**Kick-off: hexacopter FPV drone for heavy payloads**

Our dealers have customers, mostly line crews, rescue teams and experienced pilots, who fly loads by first-person video where a vehicle can't go. They want an aircraft that uses packs and propellers the dealers already stock, and that they can repair on site. We expect to build 100 a year.

**Lift**
- Payload 5 kg, carried underneath. Existing carriers use four M4 screws on a 100 x 100 mm square, or 20 mm straps. They need pack voltage at up to 15 A, and 5 V with two signals.
- Total thrust at least 1.8 times the laden weight.
- At least 10 minutes' hover with full payload, using 80% of the charge.

**Must fit**
- Three 6S packs of 22.2 V and 8,000 mAh with XT60 plugs. Each is 50 mm wide and 140 mm long, and weighs 1.2 kg.
- 10-inch three-blade propellers with a 5 mm bore.
- The dealers' standard radio units: a 19 mm analogue camera, a 5.8 GHz 3 W video transmitter, a 915 MHz control receiver, and a satellite receiver with compass.

**Size and mass**
- All six propellers turn inside a 1,000 mm circle.
- 2,150 g without packs and payload.

**Use**
- The pilot tilts the camera by radio, from 40 degrees up to 35 degrees down.
- A tilted landing may put the full laden weight on one corner. Nothing may break.
- A damaged motor is changed in the field with hex keys, without soldering and without opening the body.
- Dry-weather flying from -10 to 40 °C, off dusty ground and damp grass.

Materials, processes and suppliers are open. Please come back with a layout, and a plain statement of any target you can't reach.

# The design

**What 105 N asks of six rotors**

Aircraft, packs and payload come to 2.15 + 3.6 + 5 = 10.75 kg, or 105 N. That is 17.5 N a rotor in a hover, and 32 N at 1.8 times the weight. I choose a direct-drive outrunner with a 32 x 14 mm stator, wound for 800 rpm/V. I expect 36 N from it with the given propeller.

I estimate 2,130 W in a laden hover, or 96 A at 22.2 V. Eighty percent of 24 Ah then lasts 19.2 / 96 = 0.2 h, or 12 minutes. Each motor takes 355 W. At an estimated 9,700 rpm that is at most 0.35 N m, against 0.48 N m rated. Full thrust needs about 0.72 N m, which is the motor's peak.

**Where the rotors stand**

The motors sit 321 mm from the centre, and so 321 mm from each other. Propellers of 254 mm leave 67 mm between tips and sweep 896 mm. The 1,000 mm circle would allow a radius of 373 mm. That lengthens the lever from motor to body from 193.5 to 245.5 mm, so every landing bends the arm roots 27% harder, for tip clearance that isn't needed.

**Arms for a landing on one corner**

With 105 N under one motor, the moment at the body is 105 x 0.1935 = 20.3 N m. Flat arms cut in one piece with a frame plate are the simple answer. At 25 x 4 mm they have a section modulus of 67 mm³ and see 305 MPa, and one broken arm scraps the plate. A 25 x 23 mm carbon tube has 435 mm³ and less material, and sees 47 MPa. At the root pin's holes the lever is 202 mm and the net section lower, which gives about 58 MPa before stress concentration.

Each tube is clamped in a slit root block between two plates 32 mm apart. A 3 mm pin through both walls stops twist and pull-off. A foot that lands 12 mm off the tube's axis twists it with 105 x 0.012 = 1.3 N m.

At the tip, one moulded piece is clamp sleeve, motor seat, guard cup and foot. A 5 mm standoff crosses sleeve and tube. Its end screws tighten on the standoff, so they don't crush the tube.

**A frame plate that is also the power board**

At peak the motors draw 360 A, which is 120 A a battery plug and allowed for 10 s. A separate distribution board would need heavy leads and its own height. There is little to spare: spacers, speed controller, heat sink and fan stack to 27.6 mm of the 32 mm gap.

So the top plate is itself the board, in 2 mm FR4 with four heavy copper layers. Plugs, capacitors and the speed controllers' M5 terminals are soldered straight into it. The price is that a crash which cracks the plate also costs the power board.

Flight controller, speed controllers, video transmitter and control receiver hang under this plate. The bottom plate is 2 mm phenolic laminate and carries no wire. Its four M4 payload nuts sit about 16 mm from the nearest root-block screws, so the load goes into the arms with little bending.

**Packs above, payload below**

Three packs lie side by side on a phenolic deck, 3 mm above the power board, at a pitch of 65.5 mm. That leaves 15.5 mm between packs for straps and screws. Rubber pads 3 mm thick lift the packs over the screw heads.

**Tilting a camera in a narrow nose**

A 9 g servo in line with the tilt axis would add about 31 mm beside the camera, in a nose 54 mm wide. I put it behind the camera and join the two with a pair of 24-tooth gears of module 1.

The 7 g camera, taken at most 20 mm off the axis, needs 0.0014 N m against the servo's rated 0.06 N m. At stall, 0.18 N m puts 15 N on a tooth, about 22 MPa. A greased O-ring on each trunnion adds drag, so the camera doesn't rattle in the gears' backlash.

**Motors that stay together in frost**

The bell's steel ring is pressed on an aluminium cap with 0.03 to 0.08 mm interference. From 20 to -10 °C the aluminium shrinks away by 11.6e-6 x 37 x 30 = 0.013 mm, so the loosest pair still grips. Two 685 bearings carry the shaft, and a washer and screw under the lower one hold it against thrust. The motor screws bear on metal sleeves, so the nylon doesn't creep under them.

**Processes for 100 aircraft**

Root blocks and motor mounts run to 600 of each a year, enough for moulds. They are PA6-GF30 with 1 degree of draft and cored walls. The tube seats are moulded undersize and milled to 25.1 mm, because a drafted bore would grip at one end only.

Walls, camera cheeks, cradle, servo gear and antenna stalk are needed in ones to threes, so they are printed in PA12 without tools. Bottom plate and deck are routed. Motor base and bell cap are turned and milled in 7075, the flux ring is turned in mild steel, and the shaft is turned and ground in stainless steel. Tubes, wound stators, magnets, bearings, propellers, speed controllers and radio units are bought.

**Eighteen phase leads**

Three 16 AWG leads run inside each tube to a keyed 60 A plug, held in foam so that it doesn't rattle. Coiled slack lets the plug be drawn out at the tube's mouth. Small harnesses have a socket each on the flight controller or the top plate. The 12 V sockets have a number of ways that no 5 V plug has.

**Building it on its back**

The top plate lies upside down in a jig. Root blocks, nose and electronics go on, and every harness is plugged in the open. Then come tubes, motor heads and walls. The bottom plate closes the body, and deck, pads and propellers follow.

To change a motor, the pilot loosens one pinch screw, takes out the cross standoff, draws the head off and unplugs it. A broken tube is more work, because its root pin is kept in by the bottom plate.

**Against the brief**

- Mass: missed. Rotors 455 g, stators and bases 405, tubes and mounts 435, blocks and walls 270, plates 330, deck and pads 100, electronics 175, nose and stalk 45 and fasteners 205 make about 2,420 g before legs, cables and the power board's copper. That is at least 13% over. I know of no cheap way to take out 270 g or more. Would you accept a heavier aircraft?
- Payload and thrust: 216 N against about 108 N at that mass is 2.0 times, for 10 s at most. Legs, cables and copper eat into that, so it must be checked at the final mass, and the thrust tested.
- Hover: about 11.5 minutes at that mass. That too must be checked at the final mass, and tested, also at -10 °C, where packs give less charge. A payload that draws its full 15 A cuts this to 10 minutes before the electronics take their share, so with such a payload the target is missed. Do any of your payloads draw 15 A throughout? If so, would you accept a lighter load or a shorter hover with them? Even 2,150 g would leave hardly any margin: 10 minutes allow 115 A, of which an estimated 96 for the hover and 15 for the payload leave 4 for the electronics.
- Propeller circle: met, 896 mm.
- Packs, propellers and camera: met, with 65.5 mm of pitch for 50 mm packs, a 5 mm shaft and a 19.3 mm cradle. The other radio units' sizes must be compared with the model's. The packs end 13 mm short of the plugs.
- Payload fixings and supplies: met in size, with M4 nuts 100 mm apart, 22 mm strap slots and a 5 V header with two signals. Their strength isn't shown: full thrust loads them with 2.0 x 49 = 98 N, to be worked out for nuts, slots and plate. Nor is a steady 15 A: the socket and its blade fuse are rated no higher, and such fuses are loaded to about 80%, here 12 A. Both must be a size larger. The load needs spacers of about 10 mm, or it covers the fans' grilles. Four M4 standoffs of that length, not in the model yet, are to come in the box, to go between the nuts and a carrier's screws. A strapped load is pulled up against their ends; one too small to reach all four needs a board across them.
- Camera tilt: met, 45 degrees up and 40 down. At its lowest the lens is 4.5 mm above the ground, just higher than the belly's screw heads.
- Landing on one corner: missed with a payload underneath, which reaches below the feet and can take the blow itself. Where a foot takes it, 108 N puts about 60 MPa on the tube's pin holes, and a stress concentration of 3 or more makes that at least 180. The supplier's strength for this wrap must exceed it, or the wall must be thicker. The moulded block and mount, their screws and the frame plates are to be tested.
- Motor change: met with a spare head that has its plug and propeller fitted. Moving the old propeller over also takes an 8 mm spanner, for its lock nut.
- Cold and heat: met at -10 °C for the bell's press fit. The rest, with the cooling at 40 °C, is to be tested.
- Dust and damp grass: to be tested. The fans draw through grilles 6 mm above the ground, and the nose is open. The boards need a damp-proof coating and the grilles a dust screen, neither specified yet.
- 100 a year: the processes suit it.

There are three more weak spots, and I can accept none as it stands. The belly's 6 mm of clearance means that a payload on a carrier touches the ground first, so a laden aircraft needs a stand. Where it lands there is none, and it could tip over with its propellers turning. It must have legs longer than the deepest payload, on a carrier or in straps; they add mass, and the landing on one corner has to be worked out again with them. How far down does your deepest payload hang? The compass board begins 16 mm behind the battery plugs, and its heading under load must be tested; if it strays, the compass must go up a mast. There is no main fuse or switch, since either could stop all six motors in flight; the pilot disarms by radio and pulls the plugs. That doesn't stop a short in the power board, so a fuse for each pack has to be worked out.

The model that follows has no legs yet, and its mass is unchanged. It can't be released until it has legs, the open points are settled and you have answered on mass, hover and the payload's depth.

design.py (build123d, millimetres) builds the pieces and their assembly, and ends with product, the parts list, where each made piece names the folder of its shop programs. Its other words: bodies: what moves as one, the first standing still; joins: how the copies of a body hold; joints: a tree, each at 0 in the pose drawn; couples: gears, screws, belts and cables; cables: drawn only; order: each copy with the way it comes from, and how far; show: about six seconds of the product at work; yearly: how many are made in a year; spec: the ratings, loads, sizes and flows of such a product; drives: what moves each axis; tools: tool points with their payload; balances: it walks, flies, swims or balances; tolerances: datums, sizes and fits that matter, by piece. Part 1 of 3:

FILE: design.py
"""Six-rotor FPV lifter with 10-inch propellers. x points to the camera, y to the left, z up."""
import math

from build123d import *


# ---------------------------------------------------------------- layout
MOTOR_RADIUS = 321
ARM_ANGLES = {1: 210, 2: 330, 3: 150, 4: 30, 5: 270, 6: 90}  # by rotor number
ROTOR_SENSE = {1: -1, 2: -1, 3: 1, 4: 1, 5: 1, 6: -1}  # 1 is anticlockwise from above
ROTORS = list(ARM_ANGLES)
SIDES = (1, -1)
PLATE_T, BODY_GAP, BELLY_Z = 2, 32, 6
FLOOR_Z = BELLY_Z + PLATE_T
ROOF_Z = FLOOR_Z + BODY_GAP
TOP_Z = ROOF_Z + PLATE_T
ARM_Z = FLOOR_Z + BODY_GAP / 2
M2_CLEAR, M3_CLEAR, M4_CLEAR = 2.4, 3.4, 4.5
INSERT_D, INSERT_L, INSERT_HOLE_DEPTH = 4, 4, 6.5
WASHER_T, M5_WASHER_T, WASHER_RECESS_D, LEAD_IN, STANDOFF_THREAD_L = 0.5, 1, 7.4, 0.5, 8
MOULD_WALL, DRAFT = 2.5, 1  # root blocks and motor mounts are moulded, with draft and cored walls
SLOPE = math.tan(math.radians(DRAFT))

# ---------------------------------------------------------------- plates
EAR_R, EAR_HALF, EAR_RUN, FLAT_R, FLAT_HALF, PLATE_CORNER = 128, 25, 31, 119, 33.5, 3
NOSE_X, NOSE_HALF = 137.5, 27
TOP_NOTCH = [(132, 9), (NOSE_X, 13)]
BOTTOM_NOTCH = [(118, 11), (NOSE_X, 11)]
POST_X, POST_INNER_Y, POST_OUTER_Y = 133.5, 15, 24.5
KEY_HOLE_D, PIN_SIGHT_D = 5, 2.2
SPARE_X, SPARE_PITCH = (118.5, -109.5), 20  # centres of two hole squares for accessories
GPS_CABLE_HOLE, GPS_CABLE_X, GPS_LINER = 10.2, -112, (9.8, 8)  # the liner passes a six-way JST SH plug
TEST_POINT_AT, TEST_POINT_HOLE = (100.5, 6), 0.7  # three solder points for a voltmeter
PAYLOAD_PITCH = 100  # four M4 nuts on a square, close to the root blocks; the payload hangs under them on 10 mm spacers
PAYLOAD_NUT, PAYLOAD_NUT_SHANK = (8.7, 2), (6.4, 1.5)  # broaching nut, pressed in from inside
PAYLOAD_SLOT, PAYLOAD_SLOT_AT, PAYLOAD_BAR = (22, 6), (42, 82), 10  # a 20 mm strap goes round the bar between two slots
BELLY_VENT, BELLY_VENT_PITCH, BELLY_VENTS = (26, 4), 6, 5  # a grille under each fan

# ---------------------------------------------------------------- battery deck
SPACER_D, SPACER_H, SPACER_SPIGOT, SPACER_HOLE = 6, 3, (4.2, 1.4), 4.3
DECK_Z = TOP_Z + SPACER_H
DECK_HALF_X, DECK_HALF_Y, DECK_EAR_Y, DECK_TAB = 60, 94, 100.5, (18, 97.5)
DECK_SCREW_X, DECK_SCREW_Y = 52.5, 96
PAD_SIZE, PAD_T, PAD_CORNER, PAD_PITCH = (120, 52), 3, 6, 65.5
PAD_WINDOW, WINDOW_X, WINDOW_CORNER, WINDOW_LEDGE = (27, 24), 32.5, 2.5, 1
PAD_SLOT, PAD_SLOT_Y = (8.5, 5), 17
STRAP_SLOT, STRAP_X = (29, 4), 30  # for 20 to 25 mm straps
DECK_SCREWS = [(x, s * PAD_PITCH / 2) for s in SIDES for x in (-DECK_SCREW_X, 0, DECK_SCREW_X)]
DECK_SCREWS += [(a * DECK_SCREW_X, s * DECK_SCREW_Y) for s in SIDES for a in SIDES]

# ---------------------------------------------------------------- arms
TUBE_D, TUBE_WALL, TUBE_L, TUBE_START = 25, 1, 211, 84.5
TUBE_SEAT, TUBE_END_PLAY, SLIT = 25.1, 0.5, 1
BLOCK_FACE, BLOCK_L, BLOCK_W = 127.5, 48.5, 40
BLOCK_SCREW_R, BLOCK_SCREW_T = (83.5, 123.5), 15
WIRE_WAY_D, BLOCK_LAND, BLOCK_BOSS, BLOCK_CORE_D = 23, 5.5, 9, 3.2
BLOCK_SEAT_L = BLOCK_FACE - TUBE_START + TUBE_END_PLAY
PINCH_R, PINCH_T, PINCH_SEAT, PINCH_BOSS, PINCH_NOTCH = 103.5, 15.5, 8.5, 11.5, 6
# A pin through both walls of the tube stops twist and pull-off. The bottom plate keeps it in, and a punch pushes it out from above
PIN_R, PIN_D, PIN_L, PIN_HEAD, PIN_HOLE, PIN_SINK = 119, 3, 30, (5, 1), 3.05, 1.2
PHASE_PLUG_R, PHASE_PLUG_D, PHASE_PLUG_L, PHASE_MATE, PHASE_PINS_R = 225, 13, 24, 8, 3.2  # MT60 pair in the tube
PHASE_ANGLES, PLUG_SLEEVE = (60, 180, 300), (24, 12, 12)  # foam that stops the pair rattling and keeps water from the body
LEAD_COIL_R, LEAD_COIL_TURNS = 8.2, 3  # slack that lets the pair be drawn out of the tube
WALL_SCREW_R, WALL_SCREW_DZ, WALL_FLANGE, HEAD_RECESS_D = 122, 6, 3, 6.2
WALL_INSET, WALL_T, WALL_END_R, RIB_H, WALL_PLAY = 0.5, 2, 116, 1.5, 0.25
RIB_EDGE, RIB_MIDDLE, RIB_SLOPE = 3.5, 2, 2
PORT_SPAN, PORT_H = (4.5, 30.5), 5.5
WALL_VENT, WALL_VENT_PITCH, WALL_VENTS, PIGTAIL_HOLE, PIGTAIL_Z = (6, 3), (6, 13), 7, 6.5, 30.5  # the hole passes an MMCX plug
SIDE_WALL_ANGLES, PORT_WALL_ANGLE, REAR_WALL_ANGLE = (60, 120, 240), 300, 180

# ---------------------------------------------------------------- motor mount, from the motor's axis
SLEEVE_X, SLEEVE_END, SLEEVE_HALF, SLEEVE_FLAT, SLEEVE_ROUND = -70, -12, 15, 6.5, 7
KEEL_ROWS = [(-57, 9, 17.5), (-21, 3.5, 15.5), (SLEEVE_END, 10, 18.5)]  # x, underside, lower edge of the side
SLEEVE_SEAT_L = TUBE_START + TUBE_L + TUBE_END_PLAY - MOTOR_RADIUS - SLEEVE_X
CUP_R, CUP_BORE, CUP_BOTTOM, CUP_RIM, CUP_FLARE_X, CUP_EDGE, CUP_BLEND_Z = 23.5, 42, 9.5, 28.5, -29, 0.8, 32.5
CUP_NOSE, CUP_NOSE_HALF, CUP_CHEEK, CUP_WAIST = 25, 5.5, (18.8, 14.7), (10, 14.4)
FOOT_R, FOOT_TOP_R, FOOT_W, FOOT_TOP_W = 12, 20.5, 6, 14
LUG_L, LUG_OUT, LUG_HALF_H, LUG_SCREW, LUG_CORNER = 11.5, 21, 8, (-64, 16.3), 2.5
SLIT_L, CROSS_X, CROSS_BOSS = 29, -61.5, (10, 0.7)
CROSS_D, CROSS_HOLE = 5, 5.1  # a standoff through sleeve and tube takes the squeeze of its two screws
FLUTE_Z, FLUTE_H, FLUTE_DEPTH, FLUTE_END = 22.3, 4.4, 0.5, -28
SIDE_RIB_Z, SIDE_RIB_H, SIDE_RIB_W, SIDE_RIB_END = (26, 18.6), 0.6, 0.8, -24
GILL_X, GILLS, GILL_R, GILL_H = -22, [(26.7, 24.5), (25.7, 17.5)], 12, 1.4  # y and z of their centres
GILL_VENT_X, GILL_VENT_L = -13.3, 5.4  # where the gills open into the cup
CUP_VENT_D, CUP_VENT_R, CUP_DRAIN_D = 5, 15.5, 2  # air for the winding, and a way out for water
LIMITER_D, LIMITER_HOLE = 5, 5.1  # metal sleeves take the motor screws' squeeze off the nylon
MOTOR_SCREW_SEAT, MOTOR_BOSS_D, KEEL_POCKET, FLARE_CORE = 13, 11.5, (-35, 28, 12), (-22.5, 10, 3.2, 13.5)
FOOT_HOLLOW = ((19, 2.2), (35, 7.2))
MOTOR_Z, MOUNT_PARTING_Z = 18, 27.5
SLEEVE_MOUTH = Pos(SLEEVE_X, 0, ARM_Z) * Rot(0, 0, 180)

# ---------------------------------------------------------------- 3214 motor, from the underside of its base
MOTOR_HOLES = 19  # four M3 on 19 x 19
BASE_D, BASE_T, SCALLOP_R, SCALLOP_AT = 34, 4.5, 8.5, 18
BOSS_D, BOSS_H, SHOULDER_D, LAND_D, BASE_MOUTH_D = 14, 24, 16.5, 9.6, 11.6
BEARING_BORE, BEARING_D, BEARING_W, BEARING_RING_D = 5, 11, 5, 6.9  # 685ZZ
BEARING_Z, BEARING_SEAT_D = (3, BOSS_H - BEARING_W), BEARING_D + 0.03  # room for retaining compound
STATOR_D, STATOR_H, STATOR_Z, SLOTS, YOKE_D, TOOTH_W, SHOE_T, SLOT_GAP = 32, 14, 9, 12, 18.5, 2.4, 1, 2
COIL_TURNS = [(9.4, 4.6, 18), (10.7, 5.2, 19.4), (12, 5.9, 20), (13.3, 6.5, 19.2)]  # radius, width, height
COIL_PITCH, GLUE_GAP = 1.3, 0.04
BELL_D, RING_BORE, RING_FIT, RING_Z, CAP_Z = 39.5, 37, 0.08, 8.5, 27.5  # the steel ring stays tight on the aluminium cap in frost
POLES, MAGNET_T, MAGNET_H, MAGNET_W = 14, 2, 14, 6  # air gap 0.5
COMB_H, COMB_SLOT = 2, MAGNET_W + 0.1  # teeth on the cap's spigot space the magnets
SPIGOT_Z, SPIGOT_BORE, WEB_Z, RIM_Z, RIM_CHAMFER = 23.5, 35, 28, 31, 1.8
SEAT_D, SEAT_Z, WEB_TOP = 16, 34, 32
SPOKES, SPOKE_W, WINDOW_R, SPOKE_ROUND = 3, 5.5, (8.5, 17), 2.2
SERRATION_PITCH, SERRATION_DEPTH, SERRATIONS = 1.2, 0.3, 12
SHAFT_D, SHAFT_TOP, SHAFT_PLAY, COLLAR_D, PRESS_D, PRESS_FIT = 5, 51, 0.15, 6.8, 5.5, 0.03
SHAFT_THREAD_L, SHAFT_TAP_L, SHAFT_DRILL_L, SHAFT_TIP, SHAFT_CENTRE, EDGE_BREAK = 11, 6.5, 8.5, 0.6, (0.9, 1.6), 0.3  # M5 propeller thread
SHAFT_END = BEARING_Z[0] - SHAFT_PLAY
JOURNAL_D = BEARING_BORE - 0.01  # the shaft slides through its bearings by hand, and its collar and washer locate it
PROP_HUB_D, PROP_HUB_H, PROP_BORE, BLADES = 18, 8, 5.05, 3  # 10 x 5 x 3
BLADE_ROWS = [  # radius, chord, pitch angle, thickness, and how far ahead the leading edge lies
    (6, 10, 22, 4, 4.5), (15, 13, 31, 3.2, 5.5), (26, 19, 31, 2.6, 8), (42, 21.5, 25, 2.2, 10), (62, 19, 18, 1.9, 10.5),
    (86, 16, 13, 1.5, 10.5), (106, 12, 11, 1.2, 8.5), (120, 8.5, 10, 0.9, 6), (127, 4, 9, 0.6, 3.5)]

# ---------------------------------------------------------------- nose
TILT_X, TILT_Z, TILT_POSE, TILT_UP, TILT_DOWN = 127, 23, 12, 45, 40  # at its lowest the lens stays above the belly's screw heads
CHEEK_Y, CHEEK_T, CHEEK_BACK, CHEEK_FRONT, CHEEK_SCREW_X, CHEEK_PILOT = 12, 6, 80, 137, 90, (2.5, 7.5)
TRUNNION_D, TRUNNION_L, PIVOT_PLAY, PIVOT_RECESS, CAMERA_SCREW_Y = 7, 5, 0.3, (9.5, 1), 12.5
PIVOT_RING, PIVOT_GROOVE = (6.5, 1.5), (9.5, 1.9)  # greased O-rings centre the trunnions, and their drag holds the camera within the backlash
CAMERA_W, CAMERA_BACK, CAMERA_FRONT = 19, -6, 8  # 19 mm micro camera, M2 at each side
LENS_NECK_D, LENS_D, LENS_RING_L, LENS_FRONT = 12, 15.5, 4, 20
CRADLE_PLAY, CRADLE_BRIDGE_T, CRADLE_DISC_D = 0.15, 1.6, 16
MODULE, TEETH, PRESSURE_ANGLE, BACKLASH, GEAR_Y, GEAR_W = 1, 24, 20, 0.2, 9.7, 2
SERVO_X = TILT_X - MODULE * TEETH
SERVO_BODY, SERVO_OFFSET, SERVO_HOLES, SERVO_TABS = (22.5, 12, 22.7), -5.4, 28, (32, 2.5)  # 9 g servo
SERVO_TOP_Y, SERVO_TOWER_Y, SERVO_TAB_Y, SERVO_SPLINE_D = 1, 5, -5.8, 4.8
HORN, HORN_Y, GEAR_HUB_D, SERVO_PLAY = (14, 5, 1.5), 7.5, 18, 0.4

# ---------------------------------------------------------------- aerials and sockets
STALK_X, STALK_LEAN, STALK_L, STALK_W, STALK_DEPTH, STALK_FOOT_T = -140.5, 19, 42.5, (14.5, 13.5), 9, 3.5  # widths at the waist and at the top
STALK_CORNERS = (2.5, 4)  # of the window, above and below
STALK_WINDOW, STALK_CAP_T, STALK_WAY_D, STALK_WAIST, STALK_ROOT = (8.4, 20.5), 3, 4, 16, (-145.5, -131, 11.5)
SMA_D, SMA_HOLE, SMA_L, SMA_AF, SMA_NUT_T, SMA_PLUG_L = 6.35, 6.5, 11, 8, 2, 8.5  # RP-SMA bulkhead, 1/4-36
SMA_PITCH = 25.4 / 36
VIDEO_ANTENNA_L, VIDEO_HEAD, VIDEO_BOOT, VIDEO_STEM_D, VIDEO_BEND_R, VIDEO_BEND = 160, (17, 20), 26, 3.8, 30, 16
GPS_X, GPS_SIZE, GPS_SEAT_T, GPS_BOARD_T, GPS_PATCH_T = -119, 23, 1.5, 1.5, 4.5
WHIP_R, WHIP_T, WHIP_Z, WHIP_LEAN, WHIP_SPLAY, WHIP_LEGS, WHIP_STEM = 134.5, 26, 36, 38, 12, (59, 27), (3, 20)
HOLDER_D, HOLDER_SPAN = 7, (124, 131.5)
XT60_X, XT60_PITCH, XT60_SIZE, XT60_PINS, XT60_HOLE = -87.5, 18.3, (8.2, 15.6, 16), 7.2, 4.5  # XT60 male
XT30_AT, XT30_PINS, XT30_HOLE, XT30_SIZE = (103.5, 23), 5, 1.9, (13.1, 10, 5)  # XT30PW male, in the port wall's frame
XT30_ANCHORS = [(10, 5.5), (10, -5.5)]
HEADER_AT, HEADER_PITCH, HEADER_HOLE = (106.5, 10), 2.54, 1
USB_AT, USB_D, USB_H = (69, 85), 13, 2
USB_MOUTH, USB_DEPTH, USB_TONGUE = (8.4, 2.6), 6.5, (6.7, 0.7, 4.5)  # USB-C receptacle
USB_THREAD, USB_PITCH, USB_L, USB_HOLE, USB_NUT = 11, 0.75, 10, 11.2, (13, 2)  # M11 panel thread

# ---------------------------------------------------------------- electronics
# All of it hangs under the top plate and is wired with the aircraft on its back. The bottom plate carries no wire, and closes the body last.
STACK_HOLES, GROMMET_HOLE, STACK_POST_H, GROMMET_D, GROMMET_LIP, BOARD_T = 30.5, 4, 6, 6.5, 2, 1.6  # 30.5 x 30.5 stack
BOARD_DROP = STACK_POST_H + GROMMET_LIP
BOARD_Z = ROOF_Z - BOARD_DROP
ESC_X, ESC_Y, ESC_SIZE, ESC_PAD_PITCH, ESC_PAD_Y, ESC_PORT_X = -24, 50, (44, 46), 4, 21, -19.8
ESC_TAB, ESC_TAB_SIZE, SINK_H = (28, 7), (12, 11), 8
TERMINAL_W, TERMINAL_PITCH, TERMINAL_HOLE = 10, 2.54, 1.5  # M5 power terminal, on 4 x 4 pins
FAN_W, FAN_T, FAN_HOLES = 25, 10, 20  # 25 mm fan
CAPACITOR_D, CAPACITOR_L, CAPACITOR_X, CAPACITOR_PITCH, CAPACITOR_HOLE = 12.5, 20, 17.5, 5, 1.2
FC_SIZE, FC_CORNER = (62, 44), 3
# Sockets that carry 12 V have a number of ways that no 5 V plug has
FC_PORTS = {  # JST SH sockets: x, y and turn on the board, which hangs face down, and what each way carries
    "right ESC": (0, 18.5, 0, [None, "GND", "CURR_R", "TELEM", "M1", "M2", "M5", None]),
    "left ESC": (0, -18.5, 180, [None, "GND", "CURR_L", "TELEM", "M3", "M4", "M6", None]),
    "hub": (27.5, 0, 270, ["+5V", "+5V", "DM", "DP", "GND", "GND", "GND", "VSENSE", "PAY1", "PAY2", "+12V", "+12V"]),
    "camera": (27.5, 14.5, 270, ["+12V", "GND", "CAMERA", None, None]),
    "servo": (27.5, -15.5, 270, ["+5V", "GND", "SERVO"]),
    "GPS": (-27.5, 0, 90, ["+5V", "GND", "GPS_TX", "GPS_RX", "SCL", "SDA"]),
    "receiver": (-27.5, 14, 90, ["+5V", "GND", "LINK_TX", "LINK_RX"]),
    "video": (-27.5, -13.5, 90, ["+12V", "+12V", "GND", "GND", "VIDEO", "VTX_TX", None])}
TOP_PORTS = {  # the same under the top plate
    "hub": (42, 0, 90, FC_PORTS["hub"][-1]),
    "USB": (58, 72, 90, ["VBUS", "DM", "DP", "GND"]),
    "left fan": (25, 36, 90, ["+12V", "GND"]),
    "right fan": (25, -36, 90, ["+12V", "GND"])}
PORT_PITCH, PORT_HEIGHT = 1, 4.3
SIGNAL_WIRE_D, PHASE_WIRE_D = 0.8, 2.8  # silicone wire: 28 and 16 AWG
VTX_X, VTX_SIZE, VTX_HOLES, VTX_SPACER = -62, (24.8, 40.8, 13.3), 20, (4.35, 4)  # M2 on 20 x 20
VTX_Z = ROOF_Z - VTX_SPACER[1]
RX_AT, RX_SIZE = (-104.5, -17), (19, 24, 5.5)

UP = (Align.CENTER, Align.CENTER, Align.MIN)
DOWN = (Align.CENTER, Align.CENTER, Align.MAX)
CUT = Mode.SUBTRACT


def polar(angle, r, t=0):
    """The point r out along the direction at that angle, and t to its left."""
    c, s = math.cos(math.radians(angle)), math.sin(math.radians(angle))
    return (r * c - t * s, r * s + t * c)


def square(pitch, x=0, y=0):
    return [(x + a * pitch / 2, y + b * pitch / 2) for a in SIDES for b in SIDES]


def both_sides(half):
    """A closed outline from its half at y > 0."""
    return half + [(x, -y) for x, y in reversed(half)]


def half_section(points):
    """A (radius, height) outline, ready to revolve about z."""
    with BuildSketch(Plane.XZ) as section:
        Polygon(*points, align=None)
    return section.sketch


def across(y):
    """The plane at y on which a side view is sketched; it looks toward -y."""
    return Plane.XZ.offset(-y)


BLOCK_SCREWS = [polar(a, r, s * BLOCK_SCREW_T) for a in ARM_ANGLES.values() for r in BLOCK_SCREW_R for s in SIDES]
FRONT_POSTS = [(POST_X, s * POST_OUTER_Y) for s in SIDES]
REAR_POSTS = [(-POST_X, s * POST_INNER_Y) for s in SIDES]
CHEEK_SCREWS = [(POST_X, s * POST_INNER_Y) for s in SIDES]
CHEEK_FEET = [(CHEEK_SCREW_X, s * POST_INNER_Y) for s in SIDES]
TOP_SCREWS = BLOCK_SCREWS + FRONT_POSTS
BOTTOM_SCREWS = TOP_SCREWS + REAR_POSTS
PINCH_SCREWS = [polar(a, PINCH_R, PINCH_T) for a in ARM_ANGLES.values()]
STACK_SCREWS = square(STACK_HOLES)
ESC_SCREWS = [p for s in SIDES for p in square(STACK_HOLES, ESC_X, s * ESC_Y)]
VTX_SCREWS = square(VTX_HOLES, VTX_X)
TERMINALS = [(ESC_X + ESC_TAB[0], s * ESC_Y + pole * ESC_TAB[1]) for s in SIDES for pole in SIDES]  # plus, then minus
CAPACITORS = [(CAPACITOR_X, s * ESC_Y) for s in SIDES]
XT60_PLACES = [(XT60_X, k * XT60_PITCH) for k in (-1, 0, 1)]
FOUR_WAYS = (-1.5, -0.5, 0.5, 1.5)
TERMINAL_GRID = [(a * TERMINAL_PITCH, b * TERMINAL_PITCH) for a in FOUR_WAYS for b in FOUR_WAYS]
TOP_PLATE_HOLES = {
    M3_CLEAR: TOP_SCREWS + CHEEK_SCREWS + REAR_POSTS + STACK_SCREWS + [(-POST_X, s * POST_OUTER_Y) for s in SIDES],
    KEY_HOLE_D: PINCH_SCREWS,
    PIN_SIGHT_D: [polar(a, PIN_R) for a in ARM_ANGLES.values()] + [p for x in SPARE_X for p in square(SPARE_PITCH, x)],
    GPS_CABLE_HOLE: [(GPS_CABLE_X, 0)],
    USB_HOLE: [USB_AT]}
TOP_PLATE_PADS = {
    SPACER_HOLE: DECK_SCREWS,
    XT60_HOLE: [(x, y + s * XT60_PINS / 2) for x, y in XT60_PLACES for s in SIDES],
    TERMINAL_HOLE: [(x + a, y + b) for x, y in TERMINALS for a, b in TERMINAL_GRID],
    CAPACITOR_HOLE: [(x, y + s * CAPACITOR_PITCH / 2) for x, y in CAPACITORS for s in SIDES],
    XT30_HOLE: [polar(PORT_WALL_ANGLE, XT30_AT[0], XT30_AT[1] + s * XT30_PINS / 2) for s in SIDES],
    HEADER_HOLE: [polar(PORT_WALL_ANGLE, HEADER_AT[0], HEADER_AT[1] + k * HEADER_PITCH) for k in FOUR_WAYS]
    + [polar(PORT_WALL_ANGLE, XT30_AT[0] + x, XT30_AT[1] + y) for x, y in XT30_ANCHORS],
    TEST_POINT_HOLE: [(TEST_POINT_AT[0], TEST_POINT_AT[1] + k * HEADER_PITCH) for k in (-1, 0, 1)]}


# ================================================================ body
def plate_outline(notch):
    half = notch + [(NOSE_X, NOSE_HALF), polar(30, EAR_R, -EAR_RUN)]
    for flat in (60, 120):
        half += [polar(flat - 30, EAR_R, EAR_HALF), polar(flat, FLAT_R, -FLAT_HALF),
                 polar(flat, FLAT_R, FLAT_HALF), polar(flat + 30, EAR_R, -EAR_HALF)]
    half += [polar(150, EAR_R, EAR_RUN), (-NOSE_X, NOSE_HALF)]
    with BuildSketch() as outline:
        Polygon(*both_sides(half), align=None)
        fillet(outline.vertices(), PLATE_CORNER)
    return outline.sketch


def make_top_plate():
    """The power board, which is also the frame's upper plate."""
    with BuildPart() as plate:
        extrude(plate_outline(TOP_NOTCH), PLATE_T)
        with BuildSketch():
            for d, places in (TOP_PLATE_HOLES | TOP_PLATE_PADS).items():
                with Locations(*places):
                    Circle(d / 2)
        extrude(amount=PLATE_T, mode=CUT)
    return plate.part


def make_bottom_plate():
    with BuildPart() as plate:
        extrude(plate_outline(BOTTOM_NOTCH), PLATE_T)
        with BuildSketch():
            with Locations(*BOTTOM_SCREWS, *CHEEK_SCREWS, *CHEEK_FEET, *[(-POST_X, s * POST_OUTER_Y) for s in SIDES]):
                Circle(M3_CLEAR / 2)
            with Locations(*PINCH_SCREWS):  # room for their tips
                Circle(M3_CLEAR / 2)
            with Locations(*square(PAYLOAD_PITCH)):
                Circle(PAYLOAD_NUT_SHANK[0] / 2)
            with GridLocations(2 * PAYLOAD_SLOT_AT[0], 2 * PAYLOAD_SLOT_AT[1], 2, 2):
                with GridLocations(0, PAYLOAD_BAR + PAYLOAD_SLOT[1], 1, 2):
                    SlotOverall(*PAYLOAD_SLOT)
            with Locations((ESC_X, ESC_Y), (ESC_X, -ESC_Y), (VTX_X, 0)):
                with GridLocations(0, BELLY_VENT_PITCH, 1, BELLY_VENTS):
                    SlotOverall(*BELLY_VENT)
        extrude(amount=PLATE_T, mode=CUT)
    return plate.part


def make_battery_deck():
    ear_x, (tab_x, tab_y) = 2 * DECK_SCREW_X - DECK_HALF_X, DECK_TAB
    corner = [(DECK_HALF_X, DECK_EAR_Y), (ear_x + 3, DECK_EAR_Y), (ear_x - 3, DECK_HALF_Y), (tab_x + 4, DECK_HALF_Y), (tab_x, tab_y)]
    with BuildPart() as deck:
        with BuildSketch() as plan:
            Polygon(*both_sides(corner + [(-x, y) for x, y in reversed(corner)]), align=None)
            fillet(plan.vertices(), PLATE_CORNER + 1)
            with GridLocations(2 * WINDOW_X, PAD_PITCH, 2, 3):
                RectangleRounded(*(v - 2 * WINDOW_LEDGE for v in PAD_WINDOW), WINDOW_CORNER, mode=CUT)
            with GridLocations(2 * STRAP_X, PAD_PITCH, 2, 2):
                SlotOverall(*STRAP_SLOT, mode=CUT)
            with Locations(*DECK_SCREWS, (0, DECK_HALF_Y - 0.5), (0, 0.5 - DECK_HALF_Y)):
                Circle(M3_CLEAR / 2, mode=CUT)
            with Locations(*square(STACK_HOLES)):
                Circle(M4_CLEAR / 2, mode=CUT)
            with GridLocations(2 * BLOCK_SCREW_T, 2 * BLOCK_SCREW_R[0], 2, 2):  # a key reaches the side arms' screws
                Circle(M4_CLEAR / 2, mode=CUT)
        extrude(amount=PLATE_T)
    return deck.part


def make_battery_pad():
    with BuildPart() as pad:
        with BuildSketch():
            RectangleRounded(*PAD_SIZE, PAD_CORNER)
            with GridLocations(2 * WINDOW_X, 0, 2, 1):
                RectangleRounded(*PAD_WINDOW, WINDOW_CORNER, mode=CUT)
            with GridLocations(STACK_HOLES, 2 * PAD_SLOT_Y, 2, 2):
                SlotOverall(*PAD_SLOT, rotation=90, mode=CUT)
        extrude(amount=PAD_T)
    return pad.part


def tube_seat(depth, stock=0, draft=0):
    """A tube's bore with its lead-in, from the origin toward -x. As moulded it has stock and draft, which are then milled out."""
    mouth, r = TUBE_SEAT / 2 + LEAD_IN, TUBE_SEAT / 2 - stock
    with BuildPart() as seat:
        with BuildSketch():
            Polygon((0, 0), (0, mouth), (r - mouth, r), (-depth, r - depth * math.tan(math.radians(draft))), (-depth, 0), align=None)
        revolve(axis=Axis.X)
    return seat.part


def clamp_slit(start, length):
    """The gap that a pinch screw closes, on the +y side of a tube along x."""
    with BuildPart() as slit:
        with BuildSketch(Plane.YZ.offset(start)):
            Polygon(*both_sides([(8, SLIT / 2 - 0.05), (LUG_OUT + 1, SLIT / 2 - 0.05 + (LUG_OUT - 7) * SLOPE / 2)]), align=None)
        extrude(amount=length, dir=(1, 0, 0))
    return slit.part


def wire_way(depth):
    """The phase leads' way through the shoulder at the end of a tube's seat, that far along -x."""
    with BuildPart() as way:
        with Locations(Plane.YZ.offset(-depth)):
            Cone(WIRE_WAY_D / 2 - 8 * SLOPE, WIRE_WAY_D / 2, 8, align=DOWN)
    return way.part


def pinch_hole(seat, below):
    """A pinch screw's hole and the recess for its washer, drafted both ways from the slit."""
    r, head = M3_CLEAR / 2, WASHER_RECESS_D / 2
    with BuildPart() as hole:
        revolve(half_section([(0, -below), (r + below * SLOPE / 2, -below), (r, 0), (r + seat * SLOPE / 2, seat), (head, seat),
                              (head + 8 * SLOPE, seat + 8), (0, seat + 8)]), Axis.Z)
    return hole.part


def block_side_holes(s):
    """Holes for a wall's inserts."""
    # Where the slit doesn't, a third hole cores the boss between them
    with BuildPart() as holes:
        with BuildSketch(across(s * BLOCK_W / 2)):
            with Locations(*[(WALL_SCREW_R - BLOCK_FACE, z * WALL_SCREW_DZ) for z in (SIDES if s > 0 else (1, 0, -1))]):
                Circle(INSERT_D / 2)
        extrude(amount=s * (INSERT_HOLE_DEPTH - 1))
    return holes.part


def block_coring():
    """The pockets that leave a root block even walls round its bore and bosses."""
    top, side = BODY_GAP / 2, BLOCK_W / 2
    with BuildPart() as coring:
        for s, web in ((1, SLIT / 2 + MOULD_WALL), (-1, MOULD_WALL / 2 + 0.5)):
            with BuildSketch(Plane.XY.offset(top)) as pocket:
                with Locations((-BLOCK_L / 2, s * (side - MOULD_WALL + BLOCK_LAND) / 2)):
                    Rectangle(BLOCK_L - 2 * MOULD_WALL, side - MOULD_WALL - BLOCK_LAND)
                with Locations((-0.5, s * side), (-BLOCK_L, s * side)):
                    Rectangle(2 * BLOCK_BOSS, 2 * BLOCK_BOSS, mode=CUT)
                if s > 0:
                    with Locations((PINCH_R - BLOCK_FACE, side)):
                        Rectangle(PINCH_BOSS, BLOCK_BOSS + PINCH_BOSS, mode=CUT)
                fillet(pocket.vertices(), 1)
            extrude(amount=top - web, dir=(0, 0, -1), taper=DRAFT)
        with Locations(Plane.YZ):
            Cylinder(TUBE_SEAT / 2 + MOULD_WALL, BLOCK_L, align=DOWN, mode=CUT)
        mirror(about=Plane.XY)
    return coring.part


def make_root_block(stock=0, draft=0):
    """A slit clamp between the plates. The origin is on the tube's axis, in the outer face."""
    top, pinch = BODY_GAP / 2, (PINCH_R - BLOCK_FACE, PINCH_T)
    with BuildPart() as block:
        with BuildSketch(Plane.XZ):
            Polygon((0, -top), (0, top), (top * SLOPE - BLOCK_L, top), (-BLOCK_L, 0), (top * SLOPE - BLOCK_L, -top), align=None)
        extrude(amount=BLOCK_W / 2, both=True)
        for cutter in (tube_seat(BLOCK_SEAT_L, stock, draft), wire_way(BLOCK_SEAT_L), clamp_slit(-BLOCK_L, BLOCK_L), block_coring(), *map(block_side_holes, SIDES)):
            add(cutter, mode=CUT)
        for face in (Plane.XY.offset(top), Plane((0, 0, -top), x_dir=(1, 0, 0), z_dir=(0, 0, -1))):
            with Locations(face):
                with Locations(*[(r - BLOCK_FACE, s * BLOCK_SCREW_T) for r in BLOCK_SCREW_R for s in SIDES]):
                    Hole(INSERT_D / 2, INSERT_HOLE_DEPTH)
                with Locations(*[(BLOCK_SCREW_R[0] - BLOCK_FACE, s * BLOCK_SCREW_T) for s in SIDES]):
                    Cone(BLOCK_CORE_D / 2 - top * SLOPE, BLOCK_CORE_D / 2, top - MOULD_WALL, align=DOWN, mode=CUT)
        add(Pos(*pinch) * pinch_hole(PINCH_SEAT, top), mode=CUT)
        with BuildSketch(Plane.XY.offset(PINCH_SEAT)):  # the recess opens to the side, where it would leave only a skin
            with Locations((pinch[0], BLOCK_W / 2)):
                Rectangle(PINCH_NOTCH, BLOCK_W - 2 * PINCH_T)
        extrude(amount=top - PINCH_SEAT, taper=-DRAFT, mode=CUT)
        with Locations((*pinch, -top)):
            Cylinder(INSERT_D / 2, INSERT_L, align=UP, mode=CUT)
        with Locations(Plane((PIN_R - BLOCK_FACE, 0, -top), z_dir=(0, 0, -1))):
            CounterBoreHole(PIN_HOLE / 2, PIN_HEAD[0] / 2 + 0.25, PIN_SINK, BODY_GAP)
    return block.part


def wall_panel():
    """A ribbed wall that fills the bay at +x between two root blocks. The origin is on the aircraft's axis."""
    crest, side = FLAT_R - WALL_INSET, BLOCK_W / 2
    face, height = crest - RIB_H, BODY_GAP - 2 * WALL_PLAY
    inside = face - WALL_T
    heel = (inside - WALL_END_R * math.cos(math.radians(30))) * 2
    half = [(face, FLAT_HALF - 3), polar(30, BLOCK_FACE, -EAR_HALF + WALL_INSET), polar(30, BLOCK_FACE, -side),
            polar(30, WALL_END_R, -side), polar(30, WALL_END_R, -heel)]
    with BuildPart() as wall:
        with BuildSketch() as plan:
            Polygon(*both_sides(half), align=None)
            fillet(plan.vertices().group_by(Axis.X)[-1], 2)
        extrude(amount=height / 2, both=True)
        with BuildSketch(Plane.XZ):
            Polygon((inside, RIB_MIDDLE / 2 + RIB_SLOPE), (face, RIB_MIDDLE / 2 + RIB_SLOPE), (crest, RIB_MIDDLE / 2),
                    (crest, 0), (inside, 0), align=None)
            Polygon((inside, height / 2), (crest, height / 2), (crest, height / 2 - RIB_EDGE),
                    (face, height / 2 - RIB_EDGE - RIB_SLOPE), (inside, height / 2 - RIB_EDGE - RIB_SLOPE), align=None)
            mirror(about=Plane.XZ)
        extrude(amount=FLAT_HALF + 1, both=True)
        for s in SIDES:
            for z in SIDES:
                seat = Plane((*polar(s * 30, WALL_SCREW_R, -s * (side + WALL_FLANGE)), z * WALL_SCREW_DZ), z_dir=(*polar(s * 30, 0, -s), 0))
                with Locations(seat):
                    Cylinder(HEAD_RECESS_D / 2, 25, align=UP, mode=CUT)
                    Cylinder(M3_CLEAR / 2, WALL_FLANGE, align=DOWN, mode=CUT)
    return wall.part


def make_side_wall():
    return wall_panel()


def make_port_wall():
    with BuildPart() as wall:
        add(wall_panel())
        with Locations((FLAT_R, sum(PORT_SPAN) / 2, BODY_GAP / 2)):
            Box(12, PORT_SPAN[1] - PORT_SPAN[0], PORT_H, align=DOWN, mode=CUT)
    return wall.part


def make_rear_wall():
    with BuildPart() as wall:
        add(wall_panel())
        with BuildSketch(Plane.YZ.offset(FLAT_R)):  # air and the pigtail's way
            with GridLocations(*WALL_VENT_PITCH, WALL_VENTS, 2):
                SlotOverall(*WALL_VENT, rotation=90)
            with Locations((0, PIGTAIL_Z - ARM_Z)):
                Circle(PIGTAIL_HOLE / 2)
        extrude(amount=-6, mode=CUT)
        for s in SIDES:  # holders of the control antennas
            mouth = Plane((*polar(s * 30, HOLDER_SPAN[1], -s * WHIP_T), WHIP_Z - ARM_Z), z_dir=(*polar(s * 30, 1), 0))
            with Locations(mouth):
                Cylinder(HOLDER_D / 2, HOLDER_SPAN[1] - HOLDER_SPAN[0] - 1.5, align=DOWN)
                Cylinder(WHIP_STEM[0] / 2 + 0.1, 24, align=DOWN, mode=CUT)
    return wall.part


# ================================================================ arm
def make_arm_tube():
    """Roll-wrapped carbon tube, which its supplier cuts to length and drills for the two pins."""
    with BuildPart() as tube:
        with BuildSketch(Plane.YZ):
            Circle(TUBE_D / 2)
            Circle(TUBE_D / 2 - TUBE_WALL, mode=CUT)
        extrude(amount=TUBE_L)
        with Locations((MOTOR_RADIUS + CROSS_X - TUBE_START, 0, 0)):
            Cylinder(CROSS_HOLE / 2, TUBE_D + 2, mode=CUT)
        with Locations((PIN_R - TUBE_START, 0, 0)):
            Cylinder(PIN_HOLE / 2, TUBE_D + 2, mode=CUT)
    return tube.part


def phase_outline(x, wall=0):
    """The keyed outline of an MT60 plug along x."""
    with BuildSketch(Plane.YZ.offset(x)) as outline:
        Circle(PHASE_PLUG_D / 2 - wall)
        with Locations((PHASE_PLUG_D / 2 - wall, 0)):
            Rectangle(1.6, PHASE_PLUG_D, mode=CUT)
    return outline.sketch


def phase_pins():
    with BuildSketch(Plane.YZ.offset(PHASE_MATE / 2)) as pins:
        with Locations(*[polar(a, PHASE_PINS_R - 0.4) for a in PHASE_ANGLES]):
            Circle(1.75)
    return pins.sketch


def make_phase_plug():
    """On the motor's leads. The origin is in the middle of the mated pair."""
    with BuildPart() as plug:
        extrude(phase_outline(PHASE_PLUG_L / 2), -(PHASE_PLUG_L + PHASE_MATE) / 2)
        extrude(phase_outline(PHASE_MATE / 2, 0.8), -PHASE_MATE, mode=CUT)
        extrude(phase_pins(), 1 - PHASE_MATE)
    return plug.part


def make_phase_socket():
    """On the speed controller's leads."""
    with BuildPart() as socket:
        extrude(phase_outline(-PHASE_PLUG_L / 2), (PHASE_PLUG_L - PHASE_MATE) / 2)
        extrude(phase_outline(PHASE_MATE / 2, 0.8), -PHASE_MATE)
        extrude(phase_pins(), -PHASE_MATE, mode=CUT)
    return socket.part


def make_plug_sleeve():
    outside, bore, length = PLUG_SLEEVE
    with BuildPart() as sleeve:
        with BuildSketch(Plane.YZ):
            Circle(outside / 2)
            Circle(bore / 2, mode=CUT)
        extrude(amount=length)
    return sleeve.part


def sleeve_section(x, keel, chine):
    top, shoulder = ARM_Z + SLEEVE_HALF, ARM_Z + SLEEVE_FLAT
    half = [(SLEEVE_FLAT, keel), (SLEEVE_HALF - (shoulder - chine) * SLOPE, chine), (SLEEVE_HALF, shoulder), (SLEEVE_FLAT, top)]
    with BuildSketch(Plane.YZ.offset(x)) as section:
        Polygon(*half, *[(-y, z) for y, z in reversed(half)], align=None)
        fillet(section.vertices(), SLEEVE_ROUND)
    return section.sketch


def cup_section(z, waist, edge=0):
    """The guard cup's outline, which narrows downward by the draft."""
    inset = (CUP_RIM - z) * SLOPE + edge
    r, nose = CUP_R - inset, (CUP_NOSE - inset, CUP_NOSE_HALF)
    with BuildSketch(Plane.XY.offset(z)) as section:
        with BuildLine():
            Polyline(nose, (nose[0], -nose[1]))
            Polyline(*both_sides([polar(114, r), (CUP_FLARE_X, waist - edge)]))
            for s in SIDES:
                ThreePointArc(polar(s * 114, r), (0, s * r), polar(s * 66, r))
                ThreePointArc(polar(s * 66, r), (CUP_CHEEK[0] - 0.8 * inset, s * (CUP_CHEEK[1] - 0.6 * inset)), (nose[0], s * nose[1]))
        make_face()
    return section.sketch


def cup_hollow():
    """The room in the cup round the motor's four bosses, and in the ribs under it."""
    floor, r = CUP_BOTTOM + MOULD_WALL, CUP_BORE / 2
    with BuildPart() as hollow:
        revolve(half_section([(0, floor), (r - (CUP_BLEND_Z - floor) * SLOPE, floor), (r, CUP_BLEND_Z), (r + 2, ROOF_Z), (0, ROOF_Z)]), Axis.Z)
        for turn in (0, 90):
            for z, size in zip((MOULD_WALL, floor), FOOT_HOLLOW):
                with BuildSketch(Plane.XY.offset(z)):
                    Rectangle(*size, rotation=turn)
            loft()
        with Locations(*[(*p, floor) for p in square(MOTOR_HOLES)]):
            Cone(MOTOR_BOSS_D / 2 + (MOTOR_Z - floor) * SLOPE, MOTOR_BOSS_D / 2, MOTOR_Z - floor, align=UP, mode=CUT)
    return hollow.part


def mount_coring():
    """Pockets from below that thin the keel and the flare."""
    x, y, d, height = FLARE_CORE
    with BuildPart() as coring:
        with BuildSketch():
            with Locations((KEEL_POCKET[0], 0)):
                RectangleRounded(*KEEL_POCKET[1:], 2)
        extrude(amount=CUP_BOTTOM + MOULD_WALL, taper=DRAFT)
        with Locations(Plane.YZ.shift_origin((0, 0, ARM_Z))):
            Cylinder(TUBE_SEAT / 2 + MOULD_WALL, -SLEEVE_X, align=DOWN, mode=CUT)
        with Locations((x, y), (x, -y)):
            Cone(d / 2 + height * SLOPE, d / 2, height, align=UP)
    return coring.part


def side_grooves(s):
    """The flute along one side of the sleeve, and the two gills in the flare."""
    start = SLEEVE_X - 5 if s < 0 else SLEEVE_X + LUG_L + 4.5
    with BuildPart() as grooves:
        with BuildSketch(across(s * (SLEEVE_HALF - FLUTE_DEPTH))):
            with Locations(((start + FLUTE_END) / 2, FLUTE_Z)):
                Rectangle(FLUTE_END - start, FLUTE_H)
        extrude(amount=2.5, dir=(0, s, 0), taper=-30)
        for y, z in GILLS:
            with BuildPart(mode=Mode.PRIVATE) as gill:
                revolve(half_section([(0, -GILL_H / 2 - 3), (GILL_R, -GILL_H / 2), (GILL_R, GILL_H / 2), (0, GILL_H / 2 + 3)]), Axis.Z)
            with Locations((GILL_X, s * y, z)):
                add(gill.part)
    return grooves.part

def gill_vents(s):
    """The slots by which the gills on side s open into the cup."""
    with BuildPart() as vents:
        with BuildSketch(across(s * (CUP_WAIST[1] - 2))):
            with Locations(*[(GILL_VENT_X, z) for _, z in GILLS]):
                Rectangle(GILL_VENT_L, GILL_H)
        extrude(amount=GILL_R, dir=(0, s, 0), taper=-DRAFT)
        Cylinder(CUP_BORE / 2 - 1, ROOF_Z, align=UP, mode=CUT)
    return vents.part


def side_ribs(s):
    """The two ribs along side s of the sleeve."""
    root, crest = s * (SLEEVE_HALF - 1.2), s * (SLEEVE_HALF + SIDE_RIB_H)
    with BuildPart() as ribs:
        with BuildSketch(Plane.YZ.offset(SLEEVE_X if s < 0 else LUG_SCREW[0])):
            with Locations(*[(0, z) for z in SIDE_RIB_Z]):
                Polygon(*both_sides([(root, 1.5 * SIDE_RIB_W), (crest, SIDE_RIB_W / 2)]), align=None)
        extrude(amount=SIDE_RIB_END - (SLEEVE_X if s < 0 else LUG_SCREW[0]), dir=(1, 0, 0))
    return ribs.part


def make_motor_mount(stock=0, draft=0):
    """Sleeve, keel and guard cup in one. The origin is on the floor, under the motor's axis."""
    with BuildPart() as mount:
        loft([cup_section(CUP_BOTTOM, CUP_WAIST[0], CUP_EDGE), cup_section(CUP_BOTTOM + CUP_EDGE, CUP_WAIST[0]),
              cup_section(CUP_RIM - CUP_EDGE, CUP_WAIST[1]), cup_section(CUP_RIM, CUP_WAIST[1], CUP_EDGE)], ruled=True)
        loft([sleeve_section(*row) for row in [(SLEEVE_X, *KEEL_ROWS[0][1:]), *KEEL_ROWS]], ruled=True)
        for x, half, top in ((CUP_FLARE_X + 2, SLEEVE_HALF - 1.2, CUP_BLEND_Z + 0.5), (SLEEVE_END, CUP_R - 4, CUP_RIM - 0.2)):  # the rim sweeps up into the sleeve
            with BuildSketch(Plane.YZ.offset(x)):
                Polygon((half, CUP_RIM - 0.6), (half - 0.6, top), (0.6 - half, top), (-half, CUP_RIM - 0.6), align=None)
        loft()
        for turn in (0, 90):  # the cross of ribs on which the aircraft stands
            with BuildSketch():
                Rectangle(2 * FOOT_R, FOOT_W, rotation=turn)
            with BuildSketch(Plane.XY.offset(CUP_BOTTOM)):
                Rectangle(2 * FOOT_TOP_R, FOOT_TOP_W, rotation=turn)
            loft()
        with BuildSketch(Plane.XY.offset(MOUNT_PARTING_Z), mode=Mode.PRIVATE) as lug:
            Polygon((SLEEVE_X - 1, 10), (SLEEVE_X + LUG_L + 1, 10), (SLEEVE_X + LUG_L + 1, SLEEVE_HALF - 1),
                    (SLEEVE_X + LUG_L - 1, LUG_OUT), (SLEEVE_X + 2, LUG_OUT), (SLEEVE_X - 1, LUG_OUT - 2), align=None)
            fillet(lug.vertices().group_by(Axis.Y)[-1], LUG_CORNER)
        for way in SIDES:
            extrude(lug.sketch, abs(ARM_Z + way * LUG_HALF_H - MOUNT_PARTING_Z), dir=(0, 0, way), taper=DRAFT)
        split(bisect_by=Plane.YZ.offset(SLEEVE_X))
        for s in SIDES:
            add(side_ribs(s))
            with Locations(Plane((CROSS_X, 0, ARM_Z + s * SLEEVE_HALF), z_dir=(0, 0, s))):  # rims round the cross pin's washers
                with Locations((0, 0, CROSS_BOSS[1])):
                    Cone(CROSS_BOSS[0] / 2 + 0.6, CROSS_BOSS[0] / 2, 2 * CROSS_BOSS[1] + 1, align=DOWN)
                Cylinder(WASHER_RECESS_D / 2, CROSS_BOSS[1], align=UP, mode=CUT)

        for cutter in (cup_hollow(), SLEEVE_MOUTH * tube_seat(SLEEVE_SEAT_L, stock, draft), SLEEVE_MOUTH * wire_way(SLEEVE_SEAT_L),
                       Pos(0, 0, ARM_Z) * clamp_slit(SLEEVE_X, SLIT_L), Pos(*LUG_SCREW, ARM_Z) * pinch_hole(LUG_HALF_H, LUG_HALF_H),
                       mount_coring(), *map(side_grooves, SIDES), *map(gill_vents, SIDES)):
            add(cutter, mode=CUT)
        with Locations(*square(MOTOR_HOLES)):
            Cone(WASHER_RECESS_D / 2 + MOTOR_SCREW_SEAT * SLOPE, WASHER_RECESS_D / 2, MOTOR_SCREW_SEAT, align=UP, mode=CUT)
            Cylinder(LIMITER_HOLE / 2, MOTOR_Z, align=UP, mode=CUT)
        with PolarLocations(CUP_VENT_R, 3, -90, 270):
            Cone(CUP_VENT_D / 2 + MOTOR_SCREW_SEAT * SLOPE, CUP_VENT_D / 2, MOTOR_SCREW_SEAT, align=UP, mode=CUT)
        Cylinder(CUP_DRAIN_D / 2, MOULD_WALL, align=UP, mode=CUT)
        with Locations((*LUG_SCREW, ARM_Z - LUG_HALF_H + INSERT_L)):
            Cylinder(INSERT_D / 2, 2 * INSERT_L, align=DOWN, mode=CUT)
        with Locations((CROSS_X, 0, ARM_Z)):
            Cylinder(CROSS_HOLE / 2, 2 * ARM_Z, mode=CUT)
    return mount.part


# ================================================================ motor
def make_motor_base():
    seat, land, edge = BEARING_SEAT_D / 2, LAND_D / 2, EDGE_BREAK
    low, high = BEARING_Z
    with BuildPart() as base:
        revolve(half_section([
            (BASE_MOUTH_D / 2, 0), (BASE_D / 2 - edge, 0), (BASE_D / 2, edge), (BASE_D / 2, BASE_T), (SHOULDER_D / 2, BASE_T),
            (SHOULDER_D / 2, STATOR_Z), (BOSS_D / 2, STATOR_Z), (BOSS_D / 2, BOSS_H - edge), (BOSS_D / 2 - edge, BOSS_H),
            (seat + edge, BOSS_H), (seat, BOSS_H - edge), (seat, high), (land, high), (land, low + BEARING_W),
            (seat, low + BEARING_W), (seat, low), (BASE_MOUTH_D / 2, low - edge)]), Axis.Z)
        with PolarLocations(SCALLOP_AT, 4):
            Cylinder(SCALLOP_R, BASE_T, align=UP, mode=CUT)
        with Locations(*square(MOTOR_HOLES)):
            Cylinder(1.5, BASE_T, align=UP, mode=CUT)
    return base.part


def make_bell_cap():
    bore, rim, spigot, tips = PRESS_D / 2, BELL_D / 2, (RING_BORE + RING_FIT) / 2, SPIGOT_Z - COMB_H
    with BuildPart() as cap:
        revolve(half_section([
            (bore + EDGE_BREAK, WEB_Z), (SPIGOT_BORE / 2, WEB_Z), (SPIGOT_BORE / 2, tips),
            (spigot - EDGE_BREAK, tips), (spigot, tips + EDGE_BREAK), (spigot, CAP_Z), (rim, CAP_Z), (rim, RIM_Z - RIM_CHAMFER), (rim - RIM_CHAMFER, RIM_Z),
            (SEAT_D / 2, WEB_TOP), (SEAT_D / 2, SEAT_Z), (bore, SEAT_Z), (bore, WEB_Z + EDGE_BREAK)]), Axis.Z)
        with BuildSketch(Plane.XY.offset(tips)):
            with PolarLocations(spigot, POLES):
                Rectangle(3 * MAGNET_T, COMB_SLOT)
        extrude(amount=COMB_H, mode=CUT)
        extrude(bell_windows(), SEAT_Z, mode=CUT)
        with BuildSketch(Plane.XZ):  # serrations that grip the propeller
            with Locations((0, SEAT_Z)), GridLocations(SERRATION_PITCH, 0, SERRATIONS, 1):
                RegularPolygon(SERRATION_DEPTH, 4)
        extrude(amount=SEAT_D / 2, both=True, mode=CUT)
    return cap.part


def bell_windows():
    with BuildSketch() as windows:
        Circle(WINDOW_R[1])
        Circle(WINDOW_R[0], mode=CUT)
        with PolarLocations(BELL_D / 4, SPOKES):
            Rectangle(BELL_D / 2, SPOKE_W, mode=CUT)
        fillet(windows.vertices(), SPOKE_ROUND)
    return windows.sketch


def make_flux_ring():
    bore, rim = RING_BORE / 2, BELL_D / 2
    with BuildPart() as ring:
        revolve(half_section([(bore, RING_Z), (rim, RING_Z), (rim, CAP_Z), (bore + EDGE_BREAK, CAP_Z), (bore, CAP_Z - EDGE_BREAK)]), Axis.Z)
    return ring.part


def make_motor_shaft():
    r, journal, seat, edge = SHAFT_D / 2, JOURNAL_D / 2, (PRESS_D + PRESS_FIT) / 2, EDGE_BREAK
    with BuildPart() as shaft:
        revolve(half_section([
            (1.5, SHAFT_END), (journal - edge, SHAFT_END), (journal, SHAFT_END + edge), (journal, BOSS_H), (COLLAR_D / 2, BOSS_H), (COLLAR_D / 2, WEB_Z),
            (seat, WEB_Z), (seat, SEAT_Z - 1.5), (r, SEAT_Z - 0.5), (r, SHAFT_TOP - SHAFT_TIP), (r - SHAFT_TIP, SHAFT_TOP),
            (SHAFT_CENTRE[0], SHAFT_TOP), (0, SHAFT_TOP - SHAFT_CENTRE[1]),
            (0, SHAFT_END + SHAFT_DRILL_L), (1.25, SHAFT_END + SHAFT_DRILL_L), (1.25, SHAFT_END + SHAFT_TAP_L),
            (1.5, SHAFT_END + SHAFT_TAP_L)]), Axis.Z)
    return shaft.part


def make_stator_core():
    with BuildPart() as core:
        with BuildSketch(Plane.XY.offset(STATOR_Z)):
            Circle(STATOR_D / 2)
            Circle(STATOR_D / 2 - SHOE_T, mode=CUT)
            with PolarLocations(STATOR_D / 2, SLOTS, 180 / SLOTS):
                Rectangle(4 * SHOE_T, SLOT_GAP, mode=CUT)
            with PolarLocations((STATOR_D - SHOE_T) / 4, SLOTS):
                Rectangle((STATOR_D - SHOE_T) / 2, TOOTH_W)
            Circle(YOKE_D / 2)
            Circle(BOSS_D / 2 + GLUE_GAP, mode=CUT)
        extrude(amount=STATOR_H)
    return core.part


def make_stator_winding():
    """Twelve coils, and the ring of links that joins them in three phases."""
    middle = STATOR_Z + STATOR_H / 2
    with BuildPart() as coil:
        for r, width, height in COIL_TURNS:
            with BuildSketch(Plane.YZ.offset(r)):
                with Locations((0, middle)):
                    SlotOverall(height, width, rotation=90)
                    Rectangle(TOOTH_W, STATOR_H, mode=CUT)
            extrude(amount=COIL_PITCH)
    with BuildPart() as winding:
        with PolarLocations(0, SLOTS):
            add(coil.part)
        with BuildSketch(Plane.XY.offset(STATOR_Z - 3.5)):
            Circle(COIL_TURNS[2][0] + 1)
            Circle(COIL_TURNS[1][0] + 0.4, mode=CUT)
        extrude(amount=1.5)
    return winding.part


def make_magnet():
    outer = RING_BORE / 2 - GLUE_GAP
    with BuildPart() as magnet:
        with BuildSketch(Plane.XY.offset(SPIGOT_Z)):
            Circle(outer)
            Circle(outer - MAGNET_T, mode=CUT)
            Rectangle(RING_BORE, MAGNET_W, align=(Align.MIN, Align.CENTER), mode=Mode.INTERSECT)
        extrude(amount=-MAGNET_H)
    return magnet.part


def blade_section(r, chord, pitch, thick, lead, sense):
    """A cambered aerofoil across the blade at radius r, its leading edge high and ahead."""
    ahead, rise = polar(pitch, 1)
    at = lambda u, v: (sense * (lead + chord * (u - 0.45) * ahead - thick * v * rise), PROP_HUB_H / 2 + chord * u * rise + thick * v * ahead)
    with BuildSketch(Plane.YZ.offset(r)) as section:
        with BuildLine():
            Spline(at(0.45, 0), at(0.33, 0.5), at(0.1, 0.7), at(-0.25, 0.5), at(-0.55, 0.05))
            Line(at(-0.55, 0.05), at(-0.55, -0.2))
            Spline(at(-0.55, -0.2), at(-0.2, -0.15), at(0.2, -0.3), at(0.38, -0.25), at(0.45, 0))
        make_face()
    return section.sketch


def propeller(sense):
    with BuildPart() as blade:
        loft([blade_section(*row, sense) for row in BLADE_ROWS])
    with BuildPart() as screw:
        Cylinder(PROP_HUB_D / 2, PROP_HUB_H, align=UP)
        with PolarLocations(0, BLADES, 180):
            add(blade.part)
        Hole(PROP_BORE / 2)
    return screw.part


def make_propeller_ccw():
    return propeller(1)


def make_propeller_cw():
    return propeller(-1)


# ================================================================ nose
def gear_outline(y):
    """An involute spur gear about the y axis, with a tooth toward +x."""
    pitch = MODULE * TEETH / 2
    base, root, tip = pitch * math.cos(math.radians(PRESSURE_ANGLE)), pitch - 1.25 * MODULE, pitch + MODULE
    involute = lambda r: math.tan(math.acos(base / r)) - math.acos(base / r)
    half = lambda r: math.degrees((math.pi * MODULE - BACKLASH) / 4 / pitch + involute(pitch) - involute(r))
    with BuildSketch(across(y)) as gear:
        with BuildLine():
            for a in range(0, 360, 360 // TEETH):
                for s in SIDES:
                    Line(polar(a + s * half(base), root), polar(a + s * half(base), base))
                    ThreePointArc(*[polar(a + s * half(r), r) for r in (base, pitch, tip)])
                Line(polar(a - half(tip), tip), polar(a + half(tip), tip))
                Line(polar(a + half(base), root), polar(a + 360 / TEETH - half(base), root))
        make_face()
    return gear.sketch


def make_camera_cradle():
    """A yoke over the camera, with the tilt gear as its left arm. The origin is on the tilt axis."""
    inner, outer = CAMERA_W / 2 + CRADLE_PLAY, GEAR_Y + GEAR_W
    with BuildPart() as cradle:
        extrude(gear_outline(outer), outer - inner)
        with BuildSketch(across(-inner)):
            Circle(CRADLE_DISC_D / 2)
            with Locations((CAMERA_BACK + 1, 0)):
                Rectangle(-2 * (CAMERA_BACK + 1), inner + CRADLE_BRIDGE_T, align=Align.MIN)
        extrude(amount=outer - inner)
        with Locations((0, 0, inner)):
            Box(-2 * (CAMERA_BACK + 1), 2 * inner, CRADLE_BRIDGE_T, align=UP)
        for s in SIDES:
            with Locations(Plane((0, s * outer, 0), z_dir=(0, s, 0))):
                Cylinder(TRUNNION_D / 2, TRUNNION_L, align=UP)
            chamfer(cradle.edges().sort_by(Axis.Y)[-1 if s > 0 else 0], EDGE_BREAK)
            with Locations(Plane((0, s * (outer + TRUNNION_L), 0), z_dir=(0, s, 0))):
                CounterBoreHole(M2_CLEAR / 2, 2.1, outer + TRUNNION_L - CAMERA_SCREW_Y, 2 * TRUNNION_L)
    return cradle.part


def make_servo_gear():
    """Sits over the servo's horn. The origin is on the servo's axis."""
    with BuildPart() as gear:
        extrude(gear_outline(GEAR_Y + GEAR_W), GEAR_W)
        with BuildSketch(across(GEAR_Y)):
            Circle(GEAR_HUB_D / 2)
        extrude(amount=GEAR_Y - HORN_Y)
        with BuildSketch(across(HORN_Y)):
            SlotOverall(HORN[0] + PIVOT_PLAY, HORN[1] + PIVOT_PLAY, rotation=90)
        extrude(amount=-HORN[2], mode=CUT)
        with Locations(across(GEAR_Y)):
            Hole(M2_CLEAR / 2)
    return gear.part


def cheek(s):
    """The camera's cheek on side s. The origin is under the tilt axis, on the bottom plate."""
    pivot, near = (0, TILT_Z - FLOOR_Z), s * CHEEK_Y
    with BuildPart() as plate:
        with BuildSketch():
            with Locations(((CHEEK_BACK + CHEEK_FRONT) / 2 - TILT_X, near + s * CHEEK_T / 2)):
                RectangleRounded(CHEEK_FRONT - CHEEK_BACK, CHEEK_T, 1)
        extrude(amount=BODY_GAP)
        with Locations(Plane((0, near, pivot[1]), z_dir=(0, -s, 0))):
            CounterBoreHole((TRUNNION_D + PIVOT_PLAY) / 2, PIVOT_GROOVE[0] / 2, PIVOT_GROOVE[1], CHEEK_T)
        with Locations(Plane((0, near + s * CHEEK_T, pivot[1]), z_dir=(0, s, 0))):
            Cylinder(PIVOT_RECESS[0] / 2, PIVOT_RECESS[1], align=DOWN, mode=CUT)
        for x, z, way in ((POST_X, 0, 1), (POST_X, BODY_GAP, -1), (CHEEK_SCREW_X, 0, 1)):
            with Locations(Plane((x - TILT_X, s * POST_INNER_Y, z), z_dir=(0, 0, way))):
                Cylinder(CHEEK_PILOT[0] / 2, CHEEK_PILOT[1], align=UP, mode=CUT)
    return plate.part


def make_left_cheek():
    with BuildPart() as plate:
        add(cheek(1))
        with Locations(Plane((SERVO_X - TILT_X, 0, TILT_Z - FLOOR_Z), z_dir=(0, 1, 0))):  # for the horn screw
            Hole(3)
    return plate.part
